**Background**
Fruit growers prune, thin and tie their rows by hand. Ladders are slow and people fall from them. A grower with 3.5 m trees needs an electric orchard platform that carries the crew along the row at working height and steers itself while they work.

**Goals**
- Carry two people with tools, 200 kg in all.
- Working floor adjustable under load from no more than 1.2 m to at least 1.8 m, within 20 s.
- Floor edge adjustable on each side separately, out to at least 1.05 m from the lane's middle.
- Follow the row hands-free at a creep of about 0.2 km/h; travel at 7 km/h or more with the floor down.
- Run 7 hours on a charge at an average draw of 450 W, on 24 V. The battery goes to the shed for charging.

**Constraints**
- Travelling width up to 2.1 m, length up to 4.5 m, turning circle up to 8 m over the outermost corner.
- Empty mass up to 1,150 kg, for soft ground and trailers.
- Wet grass, mud, rain, frost and washing down; 5% ramps taken with the floor lowered.
- Stable with both people at one outer edge, floor raised, on ground 3° out of level.
- Guard rails 1.1 m high, after EN 280. Stop controls on the platform and at the ground; lowering from the ground without power.
- 25 machines a year, at a middle price.
- The maker is an ordinary farm-machinery shop that welds, machines, cuts and forms metal and assembles. Outside firms supply castings, forgings, plastics, coatings, hydraulics and electrical units.

**Design reasoning**

**A front wheel that turns almost sideways**

The lane and the headland settle the layout. I take a 2.97 m wheelbase. With a steered front axle and a 45° lock, even the inner front wheel runs on a radius of 2.97 / sin 45° = 4.2 m, so the circle is over 8.4 m. A single front wheel can turn 80° each way. The camera visor's corner then swings at 3.42 m, a circle of 6.9 m. Three wheels also stand on rough ground without a pivoting axle.

The price is a tipping triangle, so the rear wheels go as wide as the lane comfortably allows: twin tyres, 1,850 mm over all. I reckon the machine at about 1,026 kg, centred some 1.8 m behind the kingpin. Two people at the front outer corner of a side deck stand 0.79 m outside the tipping line: 200 × 0.79 = 158 kg·m. The machine answers with roughly 1,026 × 0.43 = 440 kg·m. A 3° lean with the floor up takes about 90 from the difference, so it stands.

On grass I allow 6% rolling resistance, plus the 5% ramp: 1,226 kg × 9.81 × 0.11 = 1,320 N. On a 380 mm tyre radius that is 500 N·m. A 2 kW wheel motor with a 100:1 reducer gives 555 N·m continuously and 1,100 at its peak. It lies inside the rim, so the fork needs only one leg, and wheel and drive go in from below as one unit.

That leg is a 12.7 mm S355 plate with two outer ribs. A 2 kN side push at the ground, 0.63 m below the crown, plus 5 kN of wheel load, with the crew at the front, 0.22 m to the side makes 2.36 kN·m. On a section modulus of 11.5 cm³ that is about 205 MPa. The kingpin is 42CrMo4, 50 mm with a 30 mm bore for the motor leads. The drive's peak pull of 2.9 kN, 0.89 m below the lower bearing, bends it to 2.6 kN·m / 10.7 cm³ = 243 MPa. Two taper roller bearings with load centres about 100 mm apart take some 29 kN below and 26 above.

Turning the wheel at a standstill on concrete needs about 5,000 N × 0.7 × 0.12 m = 420 N·m. A worm gearmotor of 150:1 and an 18:96 spur pair give 320 N·m continuously and 500 for short turns. The worm holds the angle without power. A camera finds the row. Satellite steering would need every row mapped and wouldn't see a branch. The hood hides the wheel, so a pointer on the steering gear shows its heading.

**One metre up from a low floor**

One scissor stage with 1.8 m between end pins lifts 1,000 mm while its arms go from 4° to 39°. Two stages would have shorter arms, but twice the pins and another layer of 100 mm deep arms under a floor that must start low.

A cylinder lying in the hull and pushing the rollers is the obvious drive, and it fails at the bottom. The lifted mass is about 577 kg, so at 4° it would need 5.66 kN / tan 4°, or about 80 kN. I stand the cylinder nearly upright behind the centre pins, between cross members of both arm pairs. The floor then rises about twice as fast as the rod moves over the whole stroke, and the worst force is 5.66 × 2.06 = 11.7 kN. A 63 mm bore needs 38 bar for that. The relief valve opens at 45 bar, or 14 kN. At 6.5 l/min the 511 mm of stroke takes 15 s up, and at 6 l/min 16 s down. A screw drive could lift it too, but a valve lets the deck down with a pull on a cable.

If one 50 × 100 × 4 arm took the whole 14 kN at its 0.44 m lever, the centre hole's section would see 6.2 kN·m / 25.3 cm³ = 245 MPa, below S355's yield. The arms turn on 30 mm pins in dry acetal bushes, which need no grease in mud. Even 14 kN on one pin presses only 14,000 / (30 × 44) = 11 MPa.

With both people at the rear outer corner and the deck up, one rear roller takes about 7 kN. The top track's flange can't carry that alone, so a tube backs it over the roller's way.

**Decks that pass each other**

A fixed 2.4 m deck won't go down the lane. Hinged flaps give only two widths. I use two sliding decks, each 550 mm of travel with a latch hole every 25 mm. If their slide tubes stopped at the middle, a 650 mm tube pulled out 550 would be held over less than 100 mm. I stagger the two frames by 60 mm, so that 1,250 mm tubes pass each other and keep 510 mm between track roller and centre guide.

With 2 kN at the edge over one tube, 690 mm outside its roller, the moment is 1.38 kN·m. The 40 × 80 × 3 tube, less a latch hole, sees about 120 MPa. The side decks run under the centre floor, which leaves a 54 mm step.

The floors are 3.4 mm aluminium tread plate. Their 4.6 m² weighs about 42 kg, against 109 kg in 3 mm steel.

**Frames that go into the zinc bath**

At 25 a year no die or casting pattern pays. Nearly everything is laser-cut, folded or sawn, then welded in jigs. Hot-dip galvanising reaches inside the tubes, where mud and water sit, but a sealed tube can burst in the bath. So closed tubes get drain holes, mostly 11 mm, or open into their neighbours. Bearing bosses are turned as loose pieces and welded in on mandrels, which spares boring a 1.9 m frame. Hood and electrical boxes are stainless: thin, often opened and never dipped. Edges that hands meet are ground or tumbled.

I buy tyres, rims, wheel drive, steering gearmotor, hydraulics, bearings, camera and track rollers.

**Leads, assembly and service**

Eight lithium cells give 25.6 V × 160 Ah = 4.1 kWh. The battery stands on two pegs with a plug at its end, and lifts out by two grips. The traction leads go through the kingpin, where they can twist, and down a duct behind the fork's leg. The console cable follows the scissor arms. The hydraulic hose hangs in a free loop to the cylinder.

The galvanised chassis gets its rear hubs first, then kingpin housing, fork and front wheel. The scissor is pinned together outside and rolled into the hull's tracks from behind; shims at the pivots take up the room that needs. The cylinder, centre deck and side decks follow, then rails, console and hood. For work underneath, two props bolt up behind the lower roller shaft and keep the deck raised.

**What holds and what doesn't**

- Payload 200 kg: not shown yet. The steel stays below yield in the static sums above, but fatigue at the welds and at the kingpin's sharp shoulder, and creep in the lift rollers, must be worked out before release.
- Floor height: met, 1,058 mm down; up, 2,058 mm in the centre and 2,004 on the side decks. Lift time: met with the present rails, 15 s up and 16 s down.
- Edge reach: met, 1,200 mm each side.
- Travel speed: met, 56 rpm at the wheel is 8 km/h, and 7 km/h on level grass takes 1.4 of the drive's 1.7 kW. Creep and row following: to be tested.
- Running time: to be tested. On paper it is 4,100 / 450 = 9.1 h. Cells of 125 Ah would give 7.1 h when new, with almost nothing spare for frost or ageing, and 5.7 h once these had taken a fifth. That loss calls for at least 450 × 7 / (25.6 × 0.8) = 154 Ah, and the 160 Ah cells still give 7.3 h after it, though that leaves only 4% for frost. If aged cells fall short of 7 h in the cold, larger ones must go in. The 24 V supply and removable battery: met; it weighs about 39 kg, a lift for two.
- Width 1,850 mm, length 4,010 with the ladder hanging, circle 6.9 m: met.
- Mass: met with the present rails. I budget 960 kg, but my sum of the pieces is nearer 1,026.
- 5% ramp: the torque is there, but the front wheel needs a grip of about 0.30 on wet grass with the crew in mid-deck, and more when they stand at the back. To be tested; if it slips, weight must move toward that wheel or the rear wheels need a drive.
- Weather: zinc, stainless and sealed drives; to be tested.
- Stability: with people standing still, met by calculation with the present low rails, 248 kg·m against 440. Wind and the crew's pull on the rails have to be added to that sum, and the result proved on a tilt table.
- Guard rails: missed. The side rails stand 835 mm above the side decks and 781 above the centre floor. The front bar stands 1,101 above that floor, a spare millimetre that welding can use up, so its posts must be cut slightly longer. The folded-up ladder is a gate only 535 high and 395 wide, so with the side decks out the rear stays partly open, as does a gap beside each front post. The side decks' outer edges have no middle rail or toe board either. Low rails let people lean into the tree, but the machine doesn't satisfy EN 280 this way. So the side rails must rise by 319 mm, to stand 1.1 m above the centre floor, and the prop bolts that set the side rails' tilt mustn't let them sink below that. Middle rails, toe boards and a rear gate of that height must close every open edge at every width of the decks. That puts more weight up high, so the 3° lean, the lift's pressure and the empty mass have to be worked out again.
- Stop buttons on console and hull, and a cable-worked lowering valve: met.
- Price: not costed; bought units and shop hours have to be added up and put to the buyer. Volume: suited to 25 a year.

One more worry is the acetal lift rollers. At 7 kN their contact pressure is near 70 MPa, so I want them tested for flat spots. If they get any, steel rollers must replace them.

The model below still has the low side rails and the open edges. I won't release it until the rails are closed and the lean, the lift's pressure, the mass, fatigue and creep are worked out with them.

design.py (build123d, millimetres) builds the pieces and their assembly, and ends with product, the parts list, where each made piece names the folder of its shop programs. Its other words: bodies: what moves as one, the first standing still; joins: how the copies of a body hold; joints: a tree, each at 0 in the pose drawn; stops: copies that meet at the end of a range; loops: pins that close a linkage; couples: gears, screws, belts and cables; rolls: how it runs on the floor; cables: drawn only; order: each copy with the way it comes from, and how far; show: about six seconds of the product at work; along: threaded on before the wire is fixed; carries: the load of its use; yearly: how many are made in a year; spec: the ratings, loads, sizes and flows of such a product; drives: what moves each axis; tools: tool points with their payload; unit: two parts of one bought reducer or screw. Part 1 of 5:

FILE: design.py
"""Three-wheeled electric orchard platform: steered and driven front wheel, one scissor stage, two sliding side decks.

The kingpin stands at x = y = 0, the machine drives toward -y, and its left side is +x.
"""

from functools import cache
from math import acos, asin, atan2, cos, degrees, hypot, pi, radians, sin, tan

from build123d import *


# ---- Stock. Sheet and plate in the shop's gauges; tubes as width, height, wall; pipes as diameter, wall
T15, T2, T3, T35, T5, T6, T8, T10, T13, T16 = 1.52, 1.9, 3.04, 3.42, 4.76, 6.35, 7.94, 9.53, 12.7, 15.88
BEND_R = {T15: 2, T2: 2, T3: 4, T35: 4, T5: 6, T6: 8}
ARM_TUBE, ARM_CROSS_TUBE, AXLE_TUBE = (50, 100, 4), (60, 60, 4), (80, 80, 5)
HULL_TUBE, NECK_TUBE, FRAME_TUBE, SPINE_TUBE = (60, 60, 3), (50, 50, 5), (50, 50, 3), (50, 100, 3)
PACKER_TUBE, RIB_TUBE, SOCKET_TUBE = (40, 25, 2), (60, 40, 2.5), (60, 60, 5)
WING_TUBE, JOIST_TUBE, UPRIGHT_TUBE = (40, 80, 3), (30, 60, 2), (50, 40, 2)
RAIL_TUBE, LIGHT_TUBE, FINGER_TUBE, FLOOR_STRIP = (40, 40, 2), (25, 25, 2), (40, 20, 1.5), (20, 3)
SLEEVE_TUBE, INSERT_TUBE, MAST_TUBE, STUB_TUBE = (38, 38, 2), (32, 32, 2), (40, 40, 2), (34, 34, 2)  # each pair slides together, and is precision tube, EN 10305-5
CHOCK_TUBE, CHOCK_BAR = (30, 50, 3), (20, 35)
POST_PIPE, BAR_PIPE, HAND_PIPE, CARRIER_PIPE = (48.3, 2.6), (42.4, 2.6), (33.7, 2), (168, 5.5)
SLEEVE_PIPE, COVER_PIPE, CRUSH_PIPE, DUCT_PIPE = (42.4, 5.6), (30, 9.5), (16, 2.5), (34, 2)
CLEAR = {3: 3.4, 4: 4.5, 5: 5.5, 6: 6.6, 8: 9, 10: 11, 12: 13.5, 14: 15.5, 16: 17.5}
VENT, VENT_IN = 11, 25  # drain holes for the zinc bath
SMALL_VENT = 9
EDGE_BREAK = 0.3  # ground at 45 degrees on open cut edges of pieces too large to tumble; with 0 a piece is its blank
TAPPING_D, TAPPING_L, TAPPING_PILOT = 4.8, 13, 3.8

# ---- Hull
HULL_X, KEEL_Z, CREASE_Z, HULL_TOP = 415, 420, 500, 595
TUCK, TOP_FLANGE, KEEL_FLANGE = 30, 50, 40
BOW_X, BOW_Y, STERN_Y = 200, 448, 3330
SHOULDER_Y = BOW_Y + HULL_X - BOW_X
HULL_H, HULL_IN = HULL_TOP - KEEL_Z, HULL_X - T5
HULL_SECTION = [(-TUCK - KEEL_FLANGE, 0), (-TUCK, 0), (0, CREASE_Z - KEEL_Z), (0, HULL_H), (-TOP_FLANGE, HULL_H)]
CROSS_YS, CROSS_Z, KEEL_TUBE_Y, KEEL_TUBE_L = (1240, 2280), 555, 1880, 744
KEEL_TUBE_Z = KEEL_Z + T5 + HULL_TUBE[1] / 2
NOSE_TOP, NOSE_END, WEB_X = HULL_TOP + T3, 1272, 150
NECK_SLOT, PURPLE_HOLE = (0, 700, 130, 60), (192, 530)  # x, y, length, width
GROMMET_HOLE, KEY_HOLE = 14, 20
STIFFENER, STIFFENER_X, STIFFENER_Y = (36, 560), 384, 2940  # under the rollers' way
FLOOR_Z, FLOOR_X, FLOOR_Y, FLOOR_NOTCH = 580, 360, 2700, (110, 2800)
LIMIT_X, LIMIT_YS = -320, (2740, 3130)  # the roller sleeve stands here at full height, and stowed
GROUND_YS, GROUND_Z = (780, 900), 543  # stop button and lowering knob in the right side, ahead of all that moves
TILT_X, TILT_PITCH = -220, 70  # on the keel tube
CHOCK_X, CHOCK_L, CHOCK_HOLES, CHOCK_BOLT_Z, CHOCK_SOCKET_Z = 115, 230, (40, 130), 500, 430  # service props
TAIL_BOLTS, TAIL_Z = [(x, 560) for x in (-340, -120, 120, 340)], 535
GUARD_X, GUARD_LEAN, GUARD_L = 288, 32, 175
HANGER_X, HANGER_Y, HANGER_Z, HANGER_BAR_ZS = 360, 2430, 243, (263, 315)
LOOP_X, LOOP_W, LOOP_H, LOOP_ROD, LOOP_R = 255, 120, 65, 16, 24

# ---- Neck
NECK_X, NECK_TOP, NECK_Y, KNEE_Y, NECK_SLOPE = 150, 973, -10, 222, 35
NECK_LOW, NECK_IN, NECK_OUT = NECK_TOP - NECK_TUBE[1], NECK_X - NECK_TUBE[0] / 2, NECK_X + NECK_TUBE[0] / 2
KNEE_CUT = NECK_TUBE[1] / 2 * tan(radians(NECK_SLOPE / 2))
NECK_FALL = tan(radians(NECK_SLOPE))
NECK_MID = NECK_TOP - NECK_TUBE[1] / 2
NECK_RUN = (NECK_MID - NOSE_TOP) / sin(radians(NECK_SLOPE))
PROP_Y = 485
PROP_L = NECK_LOW - (PROP_Y - KNEE_Y + 2 * KNEE_CUT) * NECK_FALL - NOSE_TOP
SNOUT_X, SNOUT_Y, NECK_PLATE_END = 78, -103, 205
SNOUT = [(-NECK_OUT + 4, NECK_Y), (-SNOUT_X, SNOUT_Y), (SNOUT_X, SNOUT_Y), (NECK_OUT - 4, NECK_Y)]
SNOUT_VENT_X, SNOUT_VENTS, SNOUT_VENT_Z = 62, [(30, SMALL_VENT), (100, VENT)], 941  # the outer pair vents the neck's tubes
NECK_DECK = NECK_LOW + T13
GUSSET_Y, GUSSET = 654, [(0, 0), (166, 0), (-158, 221), (-214, 147)]
BELLY_LIFT, BELLY_SPAN = 6, (2, 450)
DRIVER_AT, COMPUTER_AT, MODULE_PITCH = (75, 250), (-75, 250), 124  # on the belly plate

# ---- Hood, camera and pointer
HOOD_X, HOOD_ROOF_X, HOOD_EAVE, HOOD_TOP = 168, 96, 1072, 1150
HOOD_FRONT, HOOD_SEAM, HOOD_KNEE, HOOD_BACK, HOOD_FOOT = -136, 50, 393, 535, NECK_TOP + 1
HOOD_RISE = HOOD_TOP - HOOD_EAVE
HOOD_ROOF = [(HOOD_X, 0), (HOOD_ROOF_X, HOOD_RISE), (-HOOD_ROOF_X, HOOD_RISE), (-HOOD_X, 0)]
HOOD_SCREWS, LAP_SCREW_Y = [(25, 993), (75, 993), (271, 960)], 28
VISOR_X, VISOR_Y, VISOR_FRONT, VISOR_Z, VISOR_TOP, VISOR_LEG = 80, -238, -400, 957, 1125, 38
VISOR_SCREW_Y, VISOR_SCREW_ZS = -262, (977, 1085)
CAMERA_ARM_W, CAMERA_ARM_R, CAMERA_ARM_Z, CAMERA_BOLT_X, CAMERA_BOLT_Z = 110, 12, 970, 32, 944
CAMERA, CAMERA_X, CAMERA_Z, CAMERA_PITCH = (64, 132, 128), 35, 1036, 90
MAST_Z, MAST_TOP, FINGER_L, MAST_BOLT_Z, MAST_HOLE = 1156, 1895, 220, 1195, 62
STUB_Z, STUB_TOP, MAST_COLLAR, LEG_Y, POINTER_BOLTS = 1144, 1240, 80, -70, [(-28, -80), (28, -80)]
STUB_PLAY = (MAST_TUBE[1] - STUB_TUBE[1]) / 2 - MAST_TUBE[2]

# ---- Fork and front wheel (tyre 31x15.5-15)
FRONT_R, FRONT_W, FRONT_BEAD, FRONT_RIM_W, FRONT_LUGS, FRONT_SWEEP = 380, 390, 190.5, 330, 18, 33
FORK_X, FORK_RIGHT, FORK_TOP, FORK_FOOT, CHEEK_FOOT = 210, -250, 830, 275, 630
FORK_Y, FORK_FOOT_Y, FORK_RIB, FORK_BEND_R, ARCH_Y, ARCH_X = 150, 132, 25, 11, 138, 200
FORK_IN, FORK_OUT = FORK_TOP - T6, FORK_X + T13
FORK_TAPER = degrees(atan2(FORK_Y - FORK_FOOT_Y, FORK_IN - FORK_FOOT))
FORK_PAD, DRIVE_BOLT_PITCH, ARCH_VENTS = (224, 246), 144, [(192, -18), (-224, -14)]
CROWN_BOLTS = [(x, y) for x in (-90, 90) for y in (-100, 100)]
LINER_Z, LINER_HOLE, LINER_COVER, LINER_PCD = FORK_IN - 35, 120, 160, 140  # shuts the crown into a box
LEAD_Z, LEAD_GAP, LEAD_WINDOW_X, LEAD_WINDOW = 805, 5.3, 155, (44, 27)  # the motor's four leads lie two by two
DUCT_X, DUCT_TOP, DUCT_L = FORK_OUT + FORK_RIB / 2, 755, 290
CARRIER_SQUARE, CARRIER_RING, DRIVE_PILOT, DRIVE_PCD = 180, 230, 150, 205
CARRIER_L, LEAD_HOLE_X, LEAD_HOLE, DRAIN, DRAIN_XS = FORK_X - T16, 140, 50, 20, (20, 175)
HUB_FACE, FRONT_PCD, FRONT_PILOT, FRONT_DISC = 66, 205, 161, 8  # six-stud hub 205/161
FRONT_BOLT, WHEEL_RATIO = (18, 21.5, 3), 100  # thread, and hole and depth of seat in the rim

# ---- Kingpin and steering gear but for the housing's foot
KINGPIN_Z, KINGPIN_D, KINGPIN_BORE, SEAL_D = FORK_TOP + T13, 50, 30, 60
KINGPIN_FLANGE, KINGPIN_FLANGE_T, KINGPIN_PCD, KINGPIN_TOP = 112, 16, 88, 1075
B30210, B30208, B30206 = (50, 90, 21.75, 20, 17), (40, 80, 19.75, 18, 16), (30, 62, 17.25, 16, 14)  # ISO 355: d, D, T, B, C
CUP_GRIP = 0.06  # interference of every bearing cup in its seat
LOWER_CONE_Z, UPPER_CUP_Z = 893, 975
UPPER_CONE_Z = UPPER_CUP_Z + B30210[2]
HOUSING_Z, HOUSING_TOP, HOUSING_D, HOUSING_FLANGE, HOUSING_FLANGE_T, HOUSING_PCD = 880, 1010, 110, 168, 18, 142
MODULE, GEAR_TEETH, PINION_TEETH, BACKLASH = 2.5, 96, 18, 0.15
GEAR_Z, GEAR_TOP, PINION_Z, PINION_W, PINION_BORE = 1020, 1045, 1017, 30, 18
PINION_Y = MODULE * (GEAR_TEETH + PINION_TEETH) / 2
GEAR_HUB, GEAR_HUB_TOP, ENCODER_RING = 70, 1060, (144, 116, 6)
WORM_PILOT, PILOT_PLAY = 50, 0.06  # housing and gearmotor are located by their pilots in the neck plate
GEAR_BORE, PINION_FIT = KINGPIN_D + 0.1, PINION_BORE + 0.02  # D9 and F7 on their shafts
GEAR_KEY, GEAR_KEY_Z, GEAR_KEY_SINK = (14, 9, 50), 1027, 5.5  # DIN 6885-1
PINION_KEY, PINION_KEY_SINK = (6, 6, 24), 3.5  # DIN 6885-1
WORM_BOLTS = [(x, PINION_Y + y) for x in (-35, 35) for y in (-35, 35)]
STOP_R, STOP_PIN, STOP_Y, STOP_W, STOP_TOP, SWITCH_Z, SWITCH_L, READ_HEAD_Y = 88, (16, 60), -6, 38, 1012, 995, 65, 68
STEER_RANGE, STOP_RIB, STOP_GRIP = 80, (40, 46), 0.03

# ---- Rear axle (tyres 23x8.5-12)
REAR_Y, REAR_R, REAR_W, REAR_BEAD, REAR_RIM_W, REAR_LUGS, REAR_SWEEP = 2970, 290, 220, 152.4, 178, 16, 22
TRACK, TWIN_PITCH = 1850, 235
OUTER_TYRE_X = (TRACK - REAR_W) / 2
INNER_TYRE_X = OUTER_TYRE_X - TWIN_PITCH
AXLE_X, STUB_FLANGE, STUB_PCD, STUB_PILOT = 520, 142, 116, 50
STUB_X, AXLE_TOP = AXLE_X + T16, REAR_R + AXLE_TUBE[1] / 2
AXLE_WEB_X, AXLE_WEB_SNIPE = HULL_X - TUCK - KEEL_FLANGE - T5, 12  # against the edge of the keel flange, and flush with its top
INNER_CONE, OUTER_CUP, HUB_START, HUB_END, STUB_END = 66, 154, 54, 199, 186  # from the stub's flange
OUTER_CONE = OUTER_CUP + B30206[2]
REAR_PCD, REAR_PILOT, REAR_FLANGE, REAR_FACE, REAR_DISC = 140, 94, 175, 129, 5  # five-stud hub 140/94
REAR_BOLT = (14, 18.5, 2)  # thread, and hole and depth of seat in the rim
DISC_OFFSET = STUB_X + REAR_FACE - INNER_TYRE_X
SPACER_L = TWIN_PITCH - 2 * (DISC_OFFSET + REAR_DISC)
CHOCK_Y = REAR_Y - AXLE_TUBE[0] / 2 - T5 - CHOCK_TUBE[1] / 2
CHOCK_PLAY = (CHOCK_TUBE[0] - CHOCK_BAR[0]) / 2 - CHOCK_TUBE[2]

# ---- Scissor lift
HALF_ARM, ARM_END, OUTER_X, INNER_X = 900, 45, 325, 250
TRACK_H, TRACK_FLANGE, TRACK_FOOT, TOP_TRACK_Y = 120, 50, 1030, 1265
TRACK_Z, TRACK_OFF = HULL_TOP + TRACK_H / 2, 1
PIVOT_Y, PIVOT_Z, SPREAD, SPREAD_LOW, LIFT_STROKE = 1335, TRACK_Z - TRACK_OFF, 597, 127, 1000
TOP_PIVOT_Z = PIVOT_Z + SPREAD
TOP_TRACK_Z = TOP_PIVOT_Z - TRACK_OFF
TRACK_SECTION = [(-TRACK_FLANGE, -TRACK_H / 2), (0, -TRACK_H / 2), (0, TRACK_H / 2), (-TRACK_FLANGE, TRACK_H / 2)]
PIVOT_BOLTS, PIVOT_PLATE = [(y, z) for y in (-42, 42) for z in (-32, 32)], (114, 94)
PIN_D, PIN_PLAY, BOSS_D, BOSS_L, BUSH_D, BUSH_FLANGE, END_PLAY = 30, 0.2, 50, 52, 36, 2.5, 0.5
JOURNAL_L = BOSS_L + 2 * (BUSH_FLANGE + END_PLAY)
SHAFT_BORE, BUSH_BORE, END_THREAD, LEAD_IN, ARM_VENT = PIN_D + 0.3, PIN_D + 0.15, (10, 24), 1, 24
PIVOT_X, PIVOT_FLAT, PIVOT_FLAT_L, PIVOT_PLAY = HULL_IN - T2, 12, 14, 0.4  # the flat lies that far from the axis
CRADLE_BORE = PIN_D + 0.1
SHIM_PACK = 3  # of 0.5 leaves; from none to twelve take up the width of the frames as welded
COLLAR_D, COLLAR_T, PIN_HEAD_T, KEEPER_PITCH = 80, 12, 8, 62
COLLAR_X = INNER_X - ARM_TUBE[0] / 2 - COLLAR_T
CENTRE_BOSS_L = OUTER_X - JOURNAL_L / 2 - SHIM_PACK - COLLAR_X
CENTRE_PIN_L, CRADLE_PIN_L = CENTRE_BOSS_L + SHIM_PACK + JOURNAL_L, 29
ARM_CROSS_AT, ARM_CROSS_OFF = (-760, 360, 640), 12
CRADLE_X, TRUNNION_AT, EYE_AT = 69, (455, 10), (530, 125)  # along and across the arms
ROLLER_D, ROLLER_W, ROLLER_X, SHAFT_BOSS_L = 108.4, 32, 366, 72
SHAFT_X = ROLLER_X + ROLLER_W + END_PLAY
CYLINDER_BORE, CYLINDER_ROD, CYLINDER_D, CYLINDER_HEAD, CYLINDER_FOOT, ROD_L = 63, 45, 75, 162, -458, 634
PORT_Y, PORT_Z, PACK_PITCH, PUMP_BLOCK, VALVE_Z, CARTRIDGE_X = 52, -270, 82, (120, 60, 124), 70, 25
PUMP_SCREWS = [(x, y) for x in (-50, 50) for y in (-50, 50)]
HOSE_D, HOSE_X, HOSE_Z, HOSE_BEND = 17, 300, 510, 6  # EN 857 1SC DN10, least bend radius 90; its bends in diameters
CONSOLE_LEAD_D, INNER_LEAD_Z, OUTER_TIES, INNER_TIE, TIE = 12, 36, (-620, -350, -130), -250, (7.6, 1.2)
LEAD_OFF = CONSOLE_LEAD_D / 2 + 0.5

# ---- Centre deck
DECK_X, DECK_FRONT, DECK_BACK, FRAME_Z = 586, 1335, 3435, 1360
DECK_MID, FRAME_TOP = (DECK_FRONT + DECK_BACK) / 2, FRAME_Z + FRAME_TUBE[1] / 2
BEARER_X, DECK_CROSS_Y, PACKER_X = DECK_X - FRAME_TUBE[0] / 2, 882.5, 385
SPINE_L = 2 * DECK_CROSS_Y + FRAME_TUBE[0]
BEAM_Z, BEAM_H, BEAM_FLANGE = 1422, 170, 45
SOCKET_XS, SOCKET_L = (283, 520), 193
POST_Y = DECK_FRONT - BEAM_FLANGE - SOCKET_TUBE[1] / 2
RIB_Z, RIB_L, RIB_PITCH, RIB_SCREW_X = FRAME_TOP + SPINE_TUBE[1] + RIB_TUBE[1] / 2, 1140, 435, 480
RIB_YS = [k * RIB_PITCH for k in range(-2, 3)]
FLOOR_TOP, FLOOR_L, FLOOR_LIP = RIB_Z + RIB_TUBE[1] / 2 + T35, 1835, 44
LADDER_X, LADDER_LEAN, LADDER_TOP, LADDER_L, RUNGS = 185, 12, 18, 645, (165, 375, 585)
LADDER_OFF, LADDER_Z, LADDER_TOES, LADDER_LATCH = 21, 1400, (45, 58), 75  # its hinge behind the rear beam
LADDER_Y, HINGE_X, HINGE_TOP = DECK_BACK + T6 + LADDER_OFF, LADDER_X + LIGHT_TUBE[0] / 2 + T8 + 2, LADDER_Z + LADDER_LATCH + 20

# ---- Side decks, measured inward from the outer edge
SHUT_X, WING_TRAVEL, WING_OUT, WING_L, STAGGER = 650, 550, (200, 275), 2000, 60
SLIDE_Z, SLIDE_L = 1428, 1250
SLIDE_PLAY, SLIDE_FLOAT = 0.8, 2.5
SLIDE_Y, SLIDE_FOOT, SLIDE_TOP = (WING_L - WING_TUBE[0]) / 2, SLIDE_Z - WING_TUBE[1] / 2, SLIDE_Z + WING_TUBE[1] / 2
GUIDED_Y, FLOATING_Y = -SLIDE_Y - STAGGER / 2, SLIDE_Y - STAGGER / 2
GUIDE_X, GUIDE_HALF, GUIDE_FOOT, GUIDE_TOP, GUIDE_BOLT_ZS = T6 / 2 + T13, 65, 1342, 1500, (1352, 1485)
WING_STOP = SHUT_X + WING_TRAVEL + GUIDE_X + 6.5
LOAD_ROLLER, SIDE_ROLLER = (35, 19.5, 16, 32.5), (16, 12.2, 6, 16)  # diameter and length of head and stud
LOAD_ROLLER_X, LOAD_ROLLER_Z = 510, SLIDE_FOOT - LOAD_ROLLER[0] / 2
YOKE_XS, YOKE_TOP, SIDE_ROLLER_Y = (-38, 465), 10, (WING_TUBE[0] + SIDE_ROLLER[0]) / 2 + SLIDE_PLAY
LATCH_X, LATCH_Y, LATCH_PITCH, STOP_SCREW_Y = -32, -8.5, 25, 7.5  # latch and stop screw lie either side of the tube's middle
LATCH_PIN, LATCH_STROKE, LATCH_L = 10, 8, 48
JOIST_YS, JOIST_L, JOIST_SCREWS, WING_FLOOR, FLOOR_LAP = (-860, -430, 0, 430, 860), 550, (60, 500), (595, 1910), 15
WING_FLOOR_Z = SLIDE_TOP + FLOOR_STRIP[1]
REST_SPAN, REST_GAP = (542, 604), 2  # a loaded joist comes down on its rest
UPRIGHT_X = SHUT_X - GUIDE_X - UPRIGHT_TUBE[0] / 2
UPRIGHT_TOP, KNEE_BAR_Z, KNEE_BAR_L, BRACE_Z, BRACE_SLOPE = 2205, 1868, 275, 1565, 50
BRACE_L = (KNEE_BAR_Z - RAIL_TUBE[1] / 2 - BRACE_Z) / sin(radians(BRACE_SLOPE))
STANCHION_X, STANCHION_TOP, TIE_Z, UPRIGHT_HOLES = 260, 2180, 2135, (2090, 2145)
HAND_Z, HAND_TILT, SLEEVE_SPAN, INSERT_SPAN, HAND_X, PIN_X, PINCH_X = 2238, 5, (-110, 490), (280, 630), 610, 345, 405
LUG_GAP, RAIL_PLAY, HEAD_HOLE = UPRIGHT_TUBE[1], 0.6, 25
INSERT_PLAY, PINCH_BITE = (SLEEVE_TUBE[1] - INSERT_TUBE[1]) / 2 - SLEEVE_TUBE[2], 0.02  # the pinch bolt presses the insert against the top of its sleeve

# ---- Front rail and console
POST_FOOT, POST_BOLT_Z, BAR_Z, BAR_X, COPE_SHORT = 1345, 1420, 2608, 437, 12
POST_PLAY = 1  # of a post's crush tube in its socket, before both are galvanised
NAME_Z, NAME_H, TRAY_Z, TRAY = 1826, 85, 2354, (127, 82, 40)
POST_LEAD, POST_TIES = (262, 1236), (1660, 2304)
GAP_X = SOCKET_XS[0] - POST_PIPE[0] / 2
CONSOLE, CONSOLE_AT, CONSOLE_TILT = (330, 205, 118), (1110, 2622), 17
COVER_PIN, CONSOLE_BOLT, CONSOLE_EXIT = (-66, 20), (50, 22), (90, -60)  # on the box's end, and in its floor
CONTROLS = {"stop": (0, -50), "stick": (115, -20), "gauge": (-105, 0)}
COVER_X, COVER_SKIN = 230, [(-210, -175), (-367, 57), (-300, 133), (-211, 186)]  # about its pivot
COVER_EDGE = [(-147, 65), (-40, 24), (22, 24, 20), (22, -24, 20), (-40, -40), (-92, -98)]
COVER_SPACER_L = COVER_X - T15 - 2 - CONSOLE[0] / 2 - T5
COVER_SPRING, COVER_SPRING_H, COVER_SPRING_X = (28, 10.2, 1.5), 1.85, COVER_X + 4.5  # 2.2 high when free; keeps the friction washers pressed
REST, REST_Z, REST_TILT = (420, 85), 80, 42

# ---- Battery and switch box
BATTERY, BATTERY_Y, PEG_X, PEG = (540, 222, 262), 976, 240, (12, 20)
CELL, CELLS, CELL_PLATE, CELL_MAT, CELL_BOLT_ZS = (54, 174, 168), 8, 14, 2, (25, 150)
CELL_TOP, CELL_BAR, CELL_BAR_Y = T2 + CELL_MAT + CELL[2], (20, 10), 85
PLUG_AT, PLUG_PITCH, HANDLE = (-12, 182), 30, (130, 30, 224)
BOX, BOX_Y, BOX_SLOT = (530, 146, 146), 1180, (-58, -18, 70, 80)
BOX_BOLTS = [(x, y) for x in (-58, 240) for y in (52,)] + [(240, -55), (-250, 0)]
INVERTER_X, INVERTER_BOLTS = -168, [(x, y) for x in (-58, 58) for y in (-48, 48)]
BOARD, BOARD_X, BOARD_LIFT, BOARD_HOLES = (130, 100, 1.6), 50, 6, [(x, y) for x in (-60, 0, 60) for y in (-45, 45)]
CONTACTOR_X, FUSE_X, BRANCH_FUSE_X, UNIT_PITCH = 146, 196, 222, 84
UNIT_BOLTS = [*((INVERTER_X + x, y) for x, y in INVERTER_BOLTS), *((x, s * UNIT_PITCH / 2) for x in (CONTACTOR_X, FUSE_X, BRANCH_FUSE_X) for s in (1, -1))]
PLUGS = {"supply": (55, 15), "contactor": (55, -15), "inverter": (-44, -36), "vision": (-26, -36), "camera": (-8, -36), "sensors": (10, -36), "stowed": (28, -36),
         "console": (-38, 36), "limit": (-13, 36), "pump": (2, 36), "valve": (15, 36), "stop": (34, 36)}  # on the board
ENTRIES = {"phase u": (-84, -50, 10), "phase v": (-71, -46, 10), "phase w": (-61, -26, 10), "wheel signal": (-52, -20, 7), "steering plus": (-35, -53, 5), "steering minus": (-36, -31, 5),
           "vision": (-43, -42, 7), "camera": (-32, -22, 6), "pump plus": (-50, 14, 10), "pump minus": (-84, 11, 10), "pump": (-38, 2, 5), "valve": (-65, 15, 5),
           "limit": (-88, -10, 5), "stowed": (-49, -3, 5), "sensors": (-36, -6, 5), "stop": (-37, -15, 6),
           "console": (-62, -12, CONSOLE_LEAD_D)}  # x, y and diameter of each cable in the box's floor
ISOLATOR_AT, LEAD_SLOT, LEAD_PITCH, LEAD_D = (222, -28), (-35, 108, 26, 46), 18, 10
GASKET, GASKET_GAP = (10, 6), 4  # sponge tape under each lid, squeezed by a third
LID_LIP, LID_SCREW_IN, LID_SCREW_DOWN, PANEL_HOLE = 24, 30, 13, 22.5  # 22 mm controls, IEC 60947-5-1

X, Y, Z, NX, NY, NZ = (1, 0, 0), (0, 1, 0), (0, 0, 1), (-1, 0, 0), (0, -1, 0), (0, 0, -1)
SIDES = (1, -1)
LOW = (Align.CENTER, Align.CENTER, Align.MIN)
HIGH = (Align.CENTER, Align.CENTER, Align.MAX)


# ---- Sketches and places that many pieces share
def shape(*points):
    """A polygon; a third number rounds that corner."""
    if sum(a[0] * b[1] - a[1] * b[0] for a, b in zip(points, points[1:] + points[:1])) < 0:
        points = points[::-1]
    face = Face(Wire.make_polygon([p[:2] for p in points]))
    for x, y, r in (p for p in points if len(p) > 2):
        face = face.fillet_2d(r, [face.vertices().sort_by_distance((x, y, 0))[0]])
    return face


def both(*half):
    """The corners of an outline that is the same left and right."""
    return [*half, *((-p[0], *p[1:]) for p in reversed(half) if p[0])]


def oblong(w, h, r=0):
    return shape(*((x * w / 2, y * h / 2, r)[: 3 if r else 2] for x, y in ((1, 1), (-1, 1), (-1, -1), (1, -1))))


def hollow(w, h, wall):
    """Cold-formed hollow section, EN 10219."""
    return Face(oblong(w, h, 2 * wall).outer_wire(), [oblong(w - 2 * wall, h - 2 * wall, wall).outer_wire()])


def ring(d, bore=0):
    return Face(Wire.make_circle(d / 2), [Wire.make_circle(bore / 2)] if bore else [])


def pipe(d, wall):
    return ring(d, d - 2 * wall)


def belt(gap, *rolls):
    """The outline that lies gap outside some circles (x, y, r), which are given anticlockwise."""
    pairs = list(zip(rolls, rolls[1:] + rolls[:1]))
    normals = [atan2(b[1] - a[1], b[0] - a[0]) - acos((a[2] - b[2]) / hypot(b[0] - a[0], b[1] - a[1])) for a, b in pairs]
    at = lambda roll, angle: (roll[0] + (roll[2] + gap) * cos(angle), roll[1] + (roll[2] + gap) * sin(angle))
    edges = []
    for (a, b), now, then in zip(pairs, normals, normals[1:] + normals[:1]):
        edges += [Edge.make_line(at(a, now), at(b, now)), Edge.make_three_point_arc(at(b, now), at(b, now + (then - now) % (2 * pi) / 2), at(b, then))]
    return Wire(edges)


def half_section(*points):
    """Diameter and height of each corner of a turned piece, to be revolved about Z."""
    return Plane.XZ * shape(*((d / 2, *rest) for d, *rest in points))


def beside(path, gap):
    """The path that runs gap to the left of the given one, and the angle by which it turns at each corner."""
    ways = [atan2(b[1] - a[1], b[0] - a[0]) for a, b in zip(path, path[1:])]
    turns = [0, *((b - a + pi) % (2 * pi) - pi for a, b in zip(ways, ways[1:])), 0]
    middles = [w - turn / 2 for w, turn in zip(ways + ways[-1:], turns)]
    return [(x - gap * sin(m) / cos(turn / 2), y + gap * cos(m) / cos(turn / 2)) for (x, y), m, turn in zip(path, middles, turns)], turns


def bent(path, t, r=None):
    """Section of a folded sheet that lies to the left of the path."""
    r, (inner, turns) = r or BEND_R[t], beside(path, t)
    near = [(*p, r + t * (turn > 0)) if turn else p for p, turn in zip(path, turns)]
    far = [(*p, r + t * (turn < 0)) if turn else p for p, turn in zip(inner, turns)]
    return shape(*near, *far[::-1])


def folds(path, t, start, end):
    """Sketch and depth of each flat and bend of a sheet that is folded to the left and runs from z = start(x, y) to
    z = end(x, y). Every edge is square to the sheet, as the laser leaves it."""
    outer, (_, turns), points = BEND_R[t] + t, beside(path, t), [Vector(p) for p in path]
    for k, (a, b) in enumerate(zip(points, points[1:])):
        way = (b - a).normalized()
        left = Vector(-way.Y, way.X)
        a, b = a + way * outer * tan(turns[k] / 2), b - way * outer * tan(turns[k + 1] / 2)
        spans = [(max(start(q.X, q.Y) for q in (p, p + left * t)), min(end(q.X, q.Y) for q in (p, p + left * t))) for p in (a, b)]
        corners = [(s, z) for s, span in zip((0, (b - a).length), (spans[0], spans[1][::-1])) for z in span]
        yield Plane(a + left * t, way, -left) * shape(*corners), t
        if turn := degrees(turns[k + 1]):
            rim = [[b + left * outer - left.rotate(Axis.Z, turn * f) * r for f in (0, 0.5, 1)] for r in (outer, outer - t)]
            z0, z1 = max(start(p.X, p.Y) for p in rim[0] + rim[1]), min(end(p.X, p.Y) for p in rim[0] + rim[1])
            edges = [Edge.make_three_point_arc(*rim[0]), Edge.make_line(rim[0][2], rim[1][2]), Edge.make_three_point_arc(*rim[1][::-1]), Edge.make_line(rim[1][0], rim[0][0])]
            yield Pos(0, 0, z0) * Face(Wire(edges)), z1 - z0


def aim(way, x=0, y=0, z=0):
    """Puts a piece at x, y, z with its Z along way, its X level and its Y upward."""
    return Plane((x, y, z), (-way[1], way[0], 0) if way[0] or way[1] else X, way).location


def on(plane, *points):
    return Locations(*(plane.location * Pos(*p) for p in points))


def wall_holes(y, *zs):
    """Places on the wall of a tube that lies at that y."""
    return on(Plane.XZ.offset(-y), *((0, z) for z in zs))


def rims(part, *ways):
    """The outer edges of the faces that lie furthest along those ways."""
    faces = [face for way in ways for face in part.faces().group_by(Axis((0, 0, 0), way))[-1]]
    return list(dict.fromkeys(edge for face in faces for edge in face.outer_wire().edges()))


def tips(part, axis):
    """The four cut edges of a folded strip that run along its bends."""
    square = lambda edge: abs(Vector.dot(*(face.normal_at(edge @ 0.5) for face in part.faces() if edge in face.edges()))) < 0.5
    return part.edges().filter_by(axis).filter_by(square).sort_by(SortBy.LENGTH)[-4:]


def saw_cut(z, mitre=0, bevel=0):
    return Plane((0, 0, z), z_dir=(-tan(radians(mitre)), -tan(radians(bevel)), 1))


def circle(pcd, count, first=0):
    return [(pcd / 2 * cos(radians(first + 360 * k / count)), pcd / 2 * sin(radians(first + 360 * k / count))) for k in range(count)]


def blind_thread(d, depth, pitch=1.5):
    """A blind tapped hole under z = 0, with its run-out and the drill's point."""
    core, drilled = d - pitch, depth + 3 * pitch
    return half_section((0, 0), (d, 0), (d, -depth), (core, -depth), (core, -drilled), (0, -drilled - 0.3 * core))


def tooth_gap(teeth, root_r=0):
    """One gap of an involute spur gear, 20 degrees, between the tooth on +X and the next."""
    pitch_r = MODULE * teeth / 2
    base, root, tip = pitch_r * cos(radians(20)), pitch_r - 1.25 * MODULE, pitch_r + MODULE + 0.5
    roll = lambda r: tan(acos(min(base / r, 1))) - acos(min(base / r, 1))
    half = lambda r: pi / teeth / 2 + BACKLASH / 2 / pitch_r - roll(pitch_r) + roll(r)
    at = lambda r, side: Vector(r * cos(pi / teeth + side * half(r)), r * sin(pi / teeth + side * half(r)))
    low = max(base, root)
    flank = lambda side: [Edge.make_three_point_arc(at(low, side), at((low + tip) / 2, side), at(tip, side)), *([Edge.make_line(at(root, side), at(low, side))] if low > root else [])]
    gap = Face(Wire([*flank(1), Edge.make_line(at(tip, 1), at(tip, -1)), *flank(-1), Edge.make_line(at(root, -1), at(root, 1))]))
    return gap.fillet_2d(root_r, gap.vertices().sort_by_distance((0, 0, 0))[:2]) if root_r else gap


def scissor(spread):
    """The frames of the outer and the inner arms about their centre pin: Y along the arm, X along the pin."""
    angle = asin(spread / (2 * HALF_ARM))
    centre = Pos(0, PIVOT_Y + HALF_ARM * cos(angle), PIVOT_Z + spread / 2)
    return centre * Rot(degrees(angle), 0, 0), centre * Rot(-degrees(angle), 0, 0)


def point(place, x=0, y=0, z=0):
    return tuple((place * Pos(x, y, z)).position)


def cylinder_ends(spread):
    outer, inner = scissor(spread)
    return Vector(point(inner, 0, *TRUNNION_AT)), Vector(point(outer, 0, *EYE_AT))


def cylinder_length(spread):
    trunnion, eye = cylinder_ends(spread)
    return (eye - trunnion).length


def duct_y(z):
    """The duct lies against the fork's rear rib, and leans with it."""
    return FORK_Y + DUCT_PIPE[0] / 2 - (FORK_IN - z) * tan(radians(FORK_TAPER))


OUTER, INNER = scissor(SPREAD)
TRUNNION, EYE = cylinder_ends(SPREAD)
BARREL = Plane(TRUNNION, X, EYE - TRUNNION).location
SLOPE = Pos(0, KNEE_Y - 2 * KNEE_CUT, NECK_LOW) * Rot(-NECK_SLOPE, 0, 0)
BELLY = SLOPE * Pos(0, 0, BELLY_LIFT + T6)
DRIVE = aim(NX, -T16, 0, FRONT_R)
DUCT = Pos(DUCT_X, duct_y(DUCT_TOP), DUCT_TOP) * Rot(180 - FORK_TAPER, 0, 0)
STUBS = [aim((s, 0, 0), s * STUB_X, REAR_Y, REAR_R) for s in SIDES]
ENDS = [Pos(0, DECK_MID, 0) * Rot(0, 0, turn) for turn in (0, 180)]
WINGS = [end * Pos(SHUT_X + out, -STAGGER / 2, 0) for end, out in zip(ENDS, WING_OUT)]
FRAMES = [wing * Pos(-UPRIGHT_X, s * SLIDE_Y, 0) for wing in WINGS for s in (-1, 1)]
HANDS = [frame * Pos(0, 0, HAND_Z) * Rot(0, -HAND_TILT, 0) for frame in FRAMES]
DESK = Pos(0, *CONSOLE_AT) * Rot(-CONSOLE_TILT, 0, 0)
COVER = Pos(point(DESK, 0, *COVER_PIN))
PACK = Pos(0, BATTERY_Y, NOSE_TOP)
SWITCH_BOX = Pos(0, BOX_Y, NOSE_TOP)
PANEL = SWITCH_BOX * Pos(0, 0, T2 + T6)
POWER_PACK = Pos(0, KEEL_TUBE_Y, KEEL_TUBE_Z + HULL_TUBE[1] / 2)
PUMP_FACES = [aim((0, s, 0), 0, s * PUMP_BLOCK[1] / 2, PUMP_BLOCK[2] / 2) for s in (-1, 1)]
GUARD = Pos(0, KEEL_TUBE_Y, KEEL_Z + T5) * Rot(180 - GUARD_LEAN, 0, 0)
LADDER = Pos(0, LADDER_Y, LADDER_Z) * Rot(180 + LADDER_LEAN, 0, 0)
LATCHES = [*(end * Pos(LATCH_X, GUIDED_Y + LATCH_Y, SLIDE_TOP + 3) for end in ENDS), aim(X, HINGE_X, LADDER_Y, LADDER_Z + LADDER_LATCH)]
FACETS = [aim((s * HOOD_RISE, 0, HOOD_X - HOOD_ROOF_X), s * (HOOD_X + HOOD_ROOF_X) / 2, LAP_SCREW_Y, HOOD_EAVE + HOOD_RISE / 2) for s in SIDES]


# ---- Hull
def hull_panel(length, mitred_start, mitred_end, edge_break):
    mitre = tan(radians(22.5))
    with BuildPart() as part:
        for sketch, depth in folds(HULL_SECTION, T5, lambda x, y: -x * mitre * mitred_start, lambda x, y: length + x * mitre * mitred_end):
            extrude(sketch, amount=depth)
        if edge_break:  # both flanges; the ends are welded
            chamfer(tips(part, Axis.Z), edge_break)
    return part.part


def make_left_hull_side(edge_break=EDGE_BREAK):
    return hull_panel(STERN_Y - SHOULDER_Y, False, True, edge_break)


def make_right_hull_side(edge_break=EDGE_BREAK):
    side = mirror(make_left_hull_side(edge_break), Plane.XY)
    with BuildPart() as part:
        add(side)
        with on(Plane.YZ, *((GROUND_Z - KEEL_Z, y - STERN_Y) for y in GROUND_YS)):
            Hole(PANEL_HOLE / 2, 2 * T5)
    return part.part


def make_cheek(edge_break=EDGE_BREAK):
    return hull_panel(hypot(HULL_X - BOW_X, HULL_X - BOW_X), True, True, edge_break)


def make_bow(edge_break=EDGE_BREAK):
    return hull_panel(2 * BOW_X, True, True, edge_break)


def vented_tube(section, length):
    """A tube that is shut by its neighbours at both ends."""
    with BuildPart() as part:
        extrude(hollow(*section), amount=length)
        with wall_holes(-section[1] / 2, VENT_IN, length - VENT_IN):
            Hole(VENT / 2, 2 * section[2])
    return part.part


def make_hull_cross_tube():
    return vented_tube(HULL_TUBE, 2 * HULL_IN)


def make_keel_tube():
    with BuildPart() as part:
        extrude(hollow(*HULL_TUBE), amount=KEEL_TUBE_L)
        for side, d in ((1, CLEAR[10]), (-1, KEY_HOLE)):
            with wall_holes(side * HULL_TUBE[1] / 2, *((KEEL_TUBE_L + s * PACK_PITCH) / 2 for s in SIDES)):
                Hole(d / 2, 6)
        with wall_holes(HULL_TUBE[1] / 2, *((KEEL_TUBE_L + s * TILT_PITCH) / 2 + TILT_X for s in SIDES)):
            Hole(5 / 2, 6)
    return part.part


def make_bulkhead(edge_break=EDGE_BREAK):
    inside = [(HULL_X + x, y) for x, y in beside(HULL_SECTION, T5)[0]]
    edge, foot = inside[0][0] - 2, REAR_R - KEEL_Z - 20
    with BuildPart() as part:
        extrude(shape(*both((edge, foot, 10), (edge, T5), (*inside[1], 8), (*inside[2], 8), (HULL_IN, FLOOR_Z - KEEL_Z))), amount=T5)
        if edge_break:  # what hangs below the hull
            chamfer(part.edges().filter_by(Axis.X).group_by(Axis.Y)[0], edge_break)
        with Locations(*((x, 50) for x in (-230, 0, 230))):
            Hole(65)
    return part.part


def make_stern_plate(edge_break=EDGE_BREAK):
    with BuildPart() as part:
        extrude(shape(*both(*((HULL_X + x, y, 5) for x, y in (*HULL_SECTION[1:3], (0, FLOOR_Z + 8 - KEEL_Z))))), amount=T6)
        if edge_break:
            chamfer(rims(part, Z, NZ), edge_break)
        with Locations(*((x, z - KEEL_Z) for x, z in TAIL_BOLTS)):
            Hole(CLEAR[10] / 2)
    return part.part


def make_tail_plate(edge_break=EDGE_BREAK):
    height = HULL_TOP + TRACK_H - TAIL_Z
    with BuildPart() as part:
        extrude(Pos(0, height / 2) * oblong(2 * HULL_X, height, 8), amount=T3)
        if edge_break:
            chamfer(rims(part, Z, NZ), edge_break)
        with Locations(*((x, z - TAIL_Z) for x, z in TAIL_BOLTS)):
            Hole(CLEAR[10] / 2)
    return part.part


def make_nose_web():
    length = CROSS_YS[0] - HULL_TUBE[0] / 2 - BOW_Y
    with BuildPart() as part:
        extrude(shape((T5, -90), (T5, -14), (14, -T5), (TOP_FLANGE + 2, -T5), (TOP_FLANGE + 2, 0), (length, 0), (length, -62), (length - 300, -90)), amount=T5)
    return part.part


def make_nose_deck(edge_break=EDGE_BREAK):
    inset, notch = 12, TRACK_FOOT - 15 - BOW_Y
    corner = inset * tan(radians(22.5))
    with BuildPart() as part:
        extrude(shape(*both((BOW_X - corner, inset), (HULL_X - inset, SHOULDER_Y - BOW_Y + corner), (HULL_X - inset, notch, 3), (FLOOR_X, notch, 3), (FLOOR_X, NOSE_END - BOW_Y, 5))), amount=T3)
        for x, y, w, h in (NECK_SLOT, (BOX_SLOT[0], BOX_Y + BOX_SLOT[1], *BOX_SLOT[2:])):
            extrude(Pos(x, y - BOW_Y) * oblong(w, h, 10), amount=T3, mode=Mode.SUBTRACT)
        if edge_break:  # the top, the free rear edge, and the slot that the leads pass
            under, top = part.faces().filter_by(Axis.Z).sort_by(Axis.Z)
            slot = [edge for face in (under, top) for edge in face.inner_wires().sort_by(Axis.Y)[0].edges()]
            chamfer([*rims(part, Z), under.edges().sort_by(Axis.Y)[-1], *slot], edge_break)
        with Locations((PURPLE_HOLE[0], PURPLE_HOLE[1] - BOW_Y)):
            Hole(GROMMET_HOLE / 2)
        with Locations(*((x, BOX_Y + y - BOW_Y) for x, y in BOX_BOLTS)):
            Hole(CLEAR[6] / 2)
    return part.part


def make_battery_peg():
    with BuildPart() as part:
        extrude(ring(PEG[0]), amount=PEG[1])
    return part.part


def make_rear_floor():
    notch_x, notch_y = FLOOR_NOTCH
    with BuildPart() as part:
        extrude(shape(*both((notch_x, notch_y - FLOOR_Y, 20), (notch_x, 0, 5), (FLOOR_X, 0, 5), (FLOOR_X, STERN_Y - FLOOR_Y))), amount=T3)
        extrude([Pos(s * CHOCK_X, CHOCK_Y - FLOOR_Y) * oblong(CHOCK_TUBE[0] - 4, CHOCK_TUBE[1] - 4, 2) for s in SIDES], amount=T3, mode=Mode.SUBTRACT)
        with Locations(*((LIMIT_X, y - FLOOR_Y) for y in LIMIT_YS)):
            Hole(12 / 2)
    return part.part


def make_prop_socket():
    with BuildPart() as part:
        extrude(hollow(*CHOCK_TUBE), amount=FLOOR_Z - CHOCK_SOCKET_Z)
        with on(Plane.YZ.offset(CHOCK_TUBE[0] / 2), (0, CHOCK_BOLT_Z - CHOCK_SOCKET_Z)):
            Hole(CLEAR[10] / 2, 2 * CHOCK_TUBE[2])
    return part.part


def make_service_prop():  # bolted by its lower hole, it stands behind the roller shaft and keeps the deck up
    with BuildPart() as part:
        extrude(oblong(*CHOCK_BAR), amount=CHOCK_L)
        with on(Plane.YZ, *((0, z) for z in CHOCK_HOLES)):
            Hole(10 / 2)
    return part.part


def track_channel(length, raked, pivot):
    """The channel in which a scissor arm is pinned and a roller runs; raked at 45 degrees in front, or square."""
    with BuildPart() as part:
        for sketch, depth in folds(TRACK_SECTION, T5, lambda x, y: 0, lambda x, y: length - raked * (y + TRACK_H / 2)):
            extrude(sketch, amount=depth)
        with on(Plane.YZ, *((pivot + z, STERN_Y - PIVOT_Y + y) for y, z in (*PIVOT_BOLTS, (0, 0)))):
            Hole(CLEAR[10] / 2, 2 * T5)
    return part.part


def make_left_track():
    return track_channel(STERN_Y - TRACK_FOOT, True, -TRACK_OFF)


def make_right_track():
    return mirror(make_left_track(), Plane.XY)


def make_left_top_track():
    return track_channel(STERN_Y - TOP_TRACK_Y, False, TRACK_OFF)


def make_right_top_track():
    return mirror(make_left_top_track(), Plane.XY)


def make_track_stiffener():
    with BuildPart() as part:
        extrude(oblong(*STIFFENER, 4), amount=T10)
    return part.part


def make_track_nose():
    with BuildPart() as part:
        extrude(oblong(72, 160, 2), amount=T3)
        with Locations((20, -64)):
            Hole(VENT / 2)
    return part.part


def make_rest_pad():
    with BuildPart() as part:
        extrude(oblong(26, 60, 4), amount=T5)
    return part.part


def make_guard_leg():
    with BuildPart() as part:
        extrude(Pos(0, 0, -30) * hollow(*FRAME_TUBE), amount=GUARD_L + 30)
        split(bisect_by=saw_cut(0, bevel=GUARD_LEAN), keep=Keep.TOP)
        with wall_holes(-FRAME_TUBE[1] / 2, 2 * VENT_IN):
            Hole(VENT / 2, 6)
    return part.part


def make_guard_bar():
    return vented_tube(RAIL_TUBE, 2 * GUARD_X - FRAME_TUBE[0])


def make_hanger():
    with BuildPart() as part:
        extrude(shape(*both((28, HANGER_Z - KEEL_Z - 6, 6), (28, 0))), amount=T8)
    return part.part


def make_hanger_bar():
    return vented_tube(RAIL_TUBE, 2 * HANGER_X)


def make_step_loop():
    with BuildPart() as part:
        with BuildLine(Plane.XZ) as path:
            FilletPolyline((-LOOP_W / 2, 0), (-LOOP_W / 2, -LOOP_H), (LOOP_W / 2, -LOOP_H), (LOOP_W / 2, 0), radius=LOOP_R)
        sweep(Pos(-LOOP_W / 2, 0) * ring(LOOP_ROD), path.line)
    return part.part


# ---- Neck
def make_neck_head():  # runs past the kingpin; the snout is welded all round its mitred end and shuts it
    length, width = KNEE_Y - KNEE_CUT - NECK_Y, NECK_TUBE[0]
    with BuildPart() as part:
        extrude(Pos(0, 0, -width) * hollow(*NECK_TUBE), amount=width + length + 20)
        split(bisect_by=saw_cut(NECK_X - SNOUT[3][0], mitre=-45), keep=Keep.TOP)
        split(bisect_by=saw_cut(length, bevel=NECK_SLOPE / 2), keep=Keep.BOTTOM)
    return part.part


def make_right_neck_head():
    return mirror(make_neck_head(), Plane.YZ)


def make_neck_slope():
    with BuildPart() as part:
        extrude(Pos(0, 0, -20) * hollow(*NECK_TUBE), amount=NECK_RUN + 80)
        split(bisect_by=saw_cut(0, bevel=-NECK_SLOPE / 2), keep=Keep.TOP)
        split(bisect_by=saw_cut(NECK_RUN, bevel=90 - NECK_SLOPE), keep=Keep.BOTTOM)
        with wall_holes(NECK_TUBE[1] / 2, NECK_RUN - 10):
            Hole(VENT / 2, 8)
    return part.part


def make_neck_prop():
    with BuildPart() as part:
        extrude(hollow(*NECK_TUBE), amount=PROP_L + 30)
        split(bisect_by=saw_cut(PROP_L, bevel=-NECK_SLOPE), keep=Keep.BOTTOM)
        with wall_holes(NECK_TUBE[1] / 2, VENT_IN, PROP_L - 2 * VENT_IN):
            Hole(VENT / 2, 8)
    return part.part


def make_foot_gusset(edge_break=EDGE_BREAK):
    with BuildPart() as part:
        extrude(shape(*GUSSET), amount=T5)
        if edge_break:
            chamfer(rims(part, Z, NZ), edge_break)
    return part.part


def make_knee_gusset():
    with BuildPart() as part:
        extrude(shape((-85, 0), (0, 0), (62, -62 * NECK_FALL), (52, -52), (-45, -46, 70), (-85, -10)), amount=T6)
    return part.part


def make_snout():
    with BuildPart() as part:
        extrude(bent(SNOUT[::-1], T5), amount=NECK_TUBE[1])
        with on(Plane.XZ.offset(-SNOUT_Y), *((s * CAMERA_BOLT_X, CAMERA_BOLT_Z - NECK_LOW) for s in SIDES)):
            Hole(CLEAR[8] / 2, 2 * T5)
        with on(Plane.XZ.offset(-SNOUT_Y), *((s * SNOUT_VENT_X, CAMERA_BOLT_Z - NECK_LOW) for s in SIDES)):
            Hole(SMALL_VENT / 2, 2 * T5)
        for x, d in SNOUT_VENTS:
            with Locations(*(aim((s, -1, 0), s * SNOUT_X, SNOUT_Y) * Pos(s * x, SNOUT_VENT_Z - NECK_LOW) for s in SIDES)):
                Hole(d / 2, 2 * T5)
    return part.part


def make_neck_plate():
    with BuildPart() as part:
        extrude(shape(*both((SNOUT_X, SNOUT_Y, 10), (NECK_IN, SNOUT_Y + NECK_IN - SNOUT_X), (NECK_IN, NECK_PLATE_END))), amount=T13)
        Hole(HOUSING_D / 2)
        with Locations((0, PINION_Y)):
            Hole(WORM_PILOT / 2)
        with Locations(*circle(HOUSING_PCD, 4, 45)):
            Hole(12 / 2)
        with Locations((0, READ_HEAD_Y)):
            Hole(8 / 2)
        with Locations(*WORM_BOLTS):
            Hole(CLEAR[8] / 2)
    return part.part


def make_steering_stop():
    with BuildPart() as part:
        extrude(shape(*both((STOP_W / 2, 0), (STOP_W / 2, STOP_TOP - NECK_DECK, 4))), amount=T13)
        with Locations((0, SWITCH_Z - NECK_DECK)):
            Hole(12 / 2)
    return part.part


def make_stop_rib():
    length, height = STOP_RIB
    with BuildPart() as part:
        extrude(shape((0, 0), (length, 0), (length, 10), (12, height), (0, height)), amount=T13 / 2, both=True)
    return part.part


def make_finger_guard(edge_break=EDGE_BREAK):  # shuts the hood's nose from below
    edge, notch = HOOD_X - T15 - 1, HOUSING_D / 2 + 3
    with BuildPart() as part:
        extrude(shape(*both((edge, HOOD_FRONT + 1, 4), (edge, NECK_Y, 2))), amount=T3)
        if edge_break:
            chamfer(rims(part, Z, NZ), edge_break)
        Hole(notch)
    return part.part

def make_belly_plate():
    start, end = BELLY_SPAN
    with BuildPart() as part:
        extrude(shape(*both((NECK_IN, start), (NECK_IN, end))), amount=T6)
        with Locations(*((x, y + s * MODULE_PITCH / 2) for x, y in (DRIVER_AT, COMPUTER_AT) for s in SIDES)):
            Hole(5 / 2)
    return part.part


def make_hood_tab():
    knee, fall = KNEE_Y, 85 * NECK_FALL
    with BuildPart() as part:
        extrude(shape((0, 0), (knee, 0), (knee + 85, -fall), (knee + 85, -10, 5), (knee + 15, 36, 10), (0, 36, 5)), amount=T6)
        with Locations(*((y, z - NECK_TOP) for y, z in HOOD_SCREWS)):
            Hole(5 / 2)
    return part.part


# ---- Hood, camera mount and steering pointer
HOOD_SECTION = [(HOOD_X, HOOD_FOOT - HOOD_EAVE), *HOOD_ROOF, (-HOOD_X, HOOD_FOOT - HOOD_EAVE)]
HOOD_MITRE, HOOD_DROP = tan(radians(NECK_SLOPE / 2)), 1.05


def make_hood_nose(edge_break=EDGE_BREAK):
    length, screw = HOOD_SEAM - 0.5 - HOOD_FRONT, HOOD_SCREWS[0]
    with BuildPart() as part:
        extrude(bent(HOOD_SECTION, T15), amount=length)
        if edge_break:  # the open end and the foot; the front is welded
            chamfer(rims(part, Z, NY), edge_break)
        with wall_holes(HOOD_RISE, -HOOD_FRONT):
            Hole(MAST_HOLE / 2, 5)
        with on(Plane.YZ, (screw[1] - HOOD_EAVE, screw[0] - HOOD_FRONT)):
            Hole(CLEAR[5] / 2)
        with Locations(*(aim(Y, 0, HOOD_FRONT, HOOD_EAVE).inverse() * facet for facet in FACETS)):
            Hole(CLEAR[5] / 2, 5)
    return part.part


def make_hood(edge_break=EDGE_BREAK):
    knee, back, foot = HOOD_KNEE - HOOD_SEAM, HOOD_BACK - HOOD_SEAM, HOOD_FOOT - HOOD_EAVE
    eave = -HOOD_DROP / cos(radians(NECK_SLOPE))
    side = shape((foot, KNEE_Y - HOOD_SEAM), (foot - (HOOD_BACK - KNEE_Y) * NECK_FALL, back), (eave - (back - knee) * NECK_FALL, back), (eave - 2 * NECK_FALL, knee + 2), (eave - 2 * NECK_FALL, knee - 40))
    with BuildPart() as part:
        for sketch, depth in folds(HOOD_SECTION, T15, lambda x, y: 0, lambda x, y: knee + max(y, -2) * HOOD_MITRE):
            extrude(sketch, amount=depth)
        for x in (-HOOD_X, HOOD_X - T15):
            extrude(Plane.YZ.offset(x) * side, amount=T15)
        if edge_break:  # the open end and the foot; slope and back are welded on
            feet = part.faces().filter_by(lambda face: face.normal_at().Y < -0.5 and face.center().Y < foot + 1)
            chamfer([*rims(part, NZ), *feet.edges()], edge_break)
        with on(Plane.YZ, *((z - HOOD_EAVE, y - HOOD_SEAM) for y, z in HOOD_SCREWS[1:])):
            Hole(CLEAR[5] / 2)
    return part.part


def make_hood_slope():
    length = (HOOD_BACK - HOOD_KNEE) / cos(radians(NECK_SLOPE))
    with BuildPart() as part:
        for sketch, depth in folds(HOOD_ROOF, T15, lambda x, y: -y * HOOD_MITRE, lambda x, y: length - y * NECK_FALL):
            extrude(sketch, amount=depth)
    return part.part


def make_hood_front(edge_break=EDGE_BREAK):
    with BuildPart() as part:
        extrude(shape(*both(HOOD_SECTION[0], (*HOOD_ROOF[0], 3), (*HOOD_ROOF[1], 3))), amount=T15)
        if edge_break:
            chamfer(rims(part, Z, NZ), edge_break)
    return part.part


def make_hood_back(edge_break=EDGE_BREAK):
    foot = HOOD_FOOT - HOOD_EAVE + (KNEE_Y - HOOD_KNEE) * NECK_FALL
    with BuildPart() as part:
        extrude(shape(*both((HOOD_X, foot), (HOOD_X, 0, 3), (HOOD_ROOF_X, HOOD_RISE / cos(radians(NECK_SLOPE)), 3))), amount=T15)
        if edge_break:
            chamfer(rims(part, Z, NZ), edge_break)
    return part.part


def make_hood_lap():
    with BuildPart() as part:
        extrude(oblong(80, 40, 4), amount=T6)
        with Locations((-25, 0)):
            Hole(5 / 2)
    return part.part


def make_camera_arm():
    reach = SNOUT_Y - T5 - VISOR_Y
    with BuildPart() as part:
        extrude(Plane.YZ * bent([(0, NECK_LOW + 5 - CAMERA_ARM_Z), (0, 0), (-reach, 0)], T6, CAMERA_ARM_R), amount=CAMERA_ARM_W / 2, both=True)
        with on(Plane.XZ, *((s * CAMERA_BOLT_X, CAMERA_BOLT_Z - CAMERA_ARM_Z) for s in SIDES)):
            Hole(CLEAR[8] / 2, 2 * T6)
    return part.part


def make_camera_back():
    x = VISOR_X - T15
    with BuildPart() as part:
        extrude(bent([(x, -VISOR_LEG), (x, 0), (-x, 0), (-x, -VISOR_LEG)], T3), amount=VISOR_TOP - VISOR_Z - 8)
        with on(Plane.YZ, *((VISOR_SCREW_Y - VISOR_Y, z - VISOR_Z) for z in VISOR_SCREW_ZS)):
            Hole(CLEAR[5] / 2)
        with on(Plane.XZ, *((s * CAMERA_X, CAMERA_Z - VISOR_Z + k * CAMERA_PITCH / 2) for s in SIDES for k in SIDES)):
            Hole(CLEAR[5] / 2, 2 * T3)
        with on(Plane.XZ, (CAMERA_X, CAMERA_Z - VISOR_Z - 15)):
            Hole(9, 2 * T3)
    return part.part


def make_visor():
    height, length = VISOR_TOP - VISOR_Z, VISOR_Y - VISOR_FRONT
    with BuildPart() as part:
        extrude(bent([(VISOR_X, -height), (VISOR_X, 0), (-VISOR_X, 0), (-VISOR_X, -height)], T15), amount=length)
        extrude(Plane.YZ * shape((-20, VISOR_LEG, 55), (-20, length + 5), (-height - 5, length + 5), (-height - 5, VISOR_LEG)), amount=VISOR_X + 1, both=True, mode=Mode.SUBTRACT)
        with on(Plane.YZ, *((z - VISOR_TOP, VISOR_Y - VISOR_SCREW_Y) for z in VISOR_SCREW_ZS)):
            Hole(CLEAR[5] / 2)
    return part.part


POINTER_ARM_Z = STUB_Z - FINGER_TUBE[1]


def make_pointer_foot():
    with BuildPart() as part:
        extrude(Pos(0, POINTER_BOLTS[0][1]) * oblong(76, 66, 8), amount=T6)
        with Locations(*POINTER_BOLTS):
            Hole(CLEAR[8] / 2)
    return part.part


def make_pointer_leg():
    with BuildPart() as part:
        extrude(hollow(*STUB_TUBE), amount=POINTER_ARM_Z - GEAR_TOP - T6)
    return part.part


def make_pointer_arm():  # bridges the cables that leave the kingpin
    with BuildPart() as part:
        extrude(hollow(*FINGER_TUBE), amount=MAST_TUBE[1] - LEG_Y)
    return part.part


def make_pointer_stub():
    with BuildPart() as part:
        extrude(hollow(*STUB_TUBE), amount=STUB_TOP - STUB_Z)
    return part.part


def make_mast_collar():  # keeps rain and fingers out of the hood
    with BuildPart() as part:
        extrude(ring(MAST_COLLAR), amount=T15)
        extrude(oblong(MAST_TUBE[0] - 2 * MAST_TUBE[2], MAST_TUBE[1] - 2 * MAST_TUBE[2], MAST_TUBE[2]), amount=T15, mode=Mode.SUBTRACT)
    return part.part


def make_pointer_mast():
    with BuildPart() as part:
        extrude(hollow(*MAST_TUBE), amount=MAST_TOP - MAST_Z)
        with wall_holes(-MAST_TUBE[1] / 2, MAST_BOLT_Z - MAST_Z):
            Hole(CLEAR[6] / 2, 4)
    return part.part


def make_pointer_finger():
    with BuildPart() as part:
        extrude(hollow(*FINGER_TUBE), amount=FINGER_L)
    return part.part


# ---- Fork and drive carrier
DRIVE_BOLTS = [(y * DRIVE_BOLT_PITCH / 2, z * DRIVE_BOLT_PITCH / 2) for y in SIDES for z in SIDES]


def make_fork_side():
    with BuildPart() as part:
        extrude(shape(*both((FORK_FOOT_Y, FORK_FOOT - FRONT_R), (FORK_Y, FORK_IN - FRONT_R))), amount=T13)
        with Locations(*DRIVE_BOLTS):
            Hole(CLEAR[16] / 2)
    return part.part


def make_fork_rib(edge_break=EDGE_BREAK):
    with BuildPart() as part:
        extrude(shape((0, 0), (FORK_RIB, 0), (FORK_RIB, FORK_FOOT - FORK_IN, 4), (0, FORK_FOOT - FORK_IN)), amount=T16 / 2, both=True)
        if edge_break:  # the free side
            chamfer(part.edges().filter_by(Axis.Y).group_by(Axis.X)[-1], edge_break)
    return part.part


def make_fork_foot():
    with BuildPart() as part:
        extrude(oblong(FORK_RIB, 2 * (FORK_FOOT_Y - T16)), amount=T5)
        Hole(VENT / 2)
    return part.part
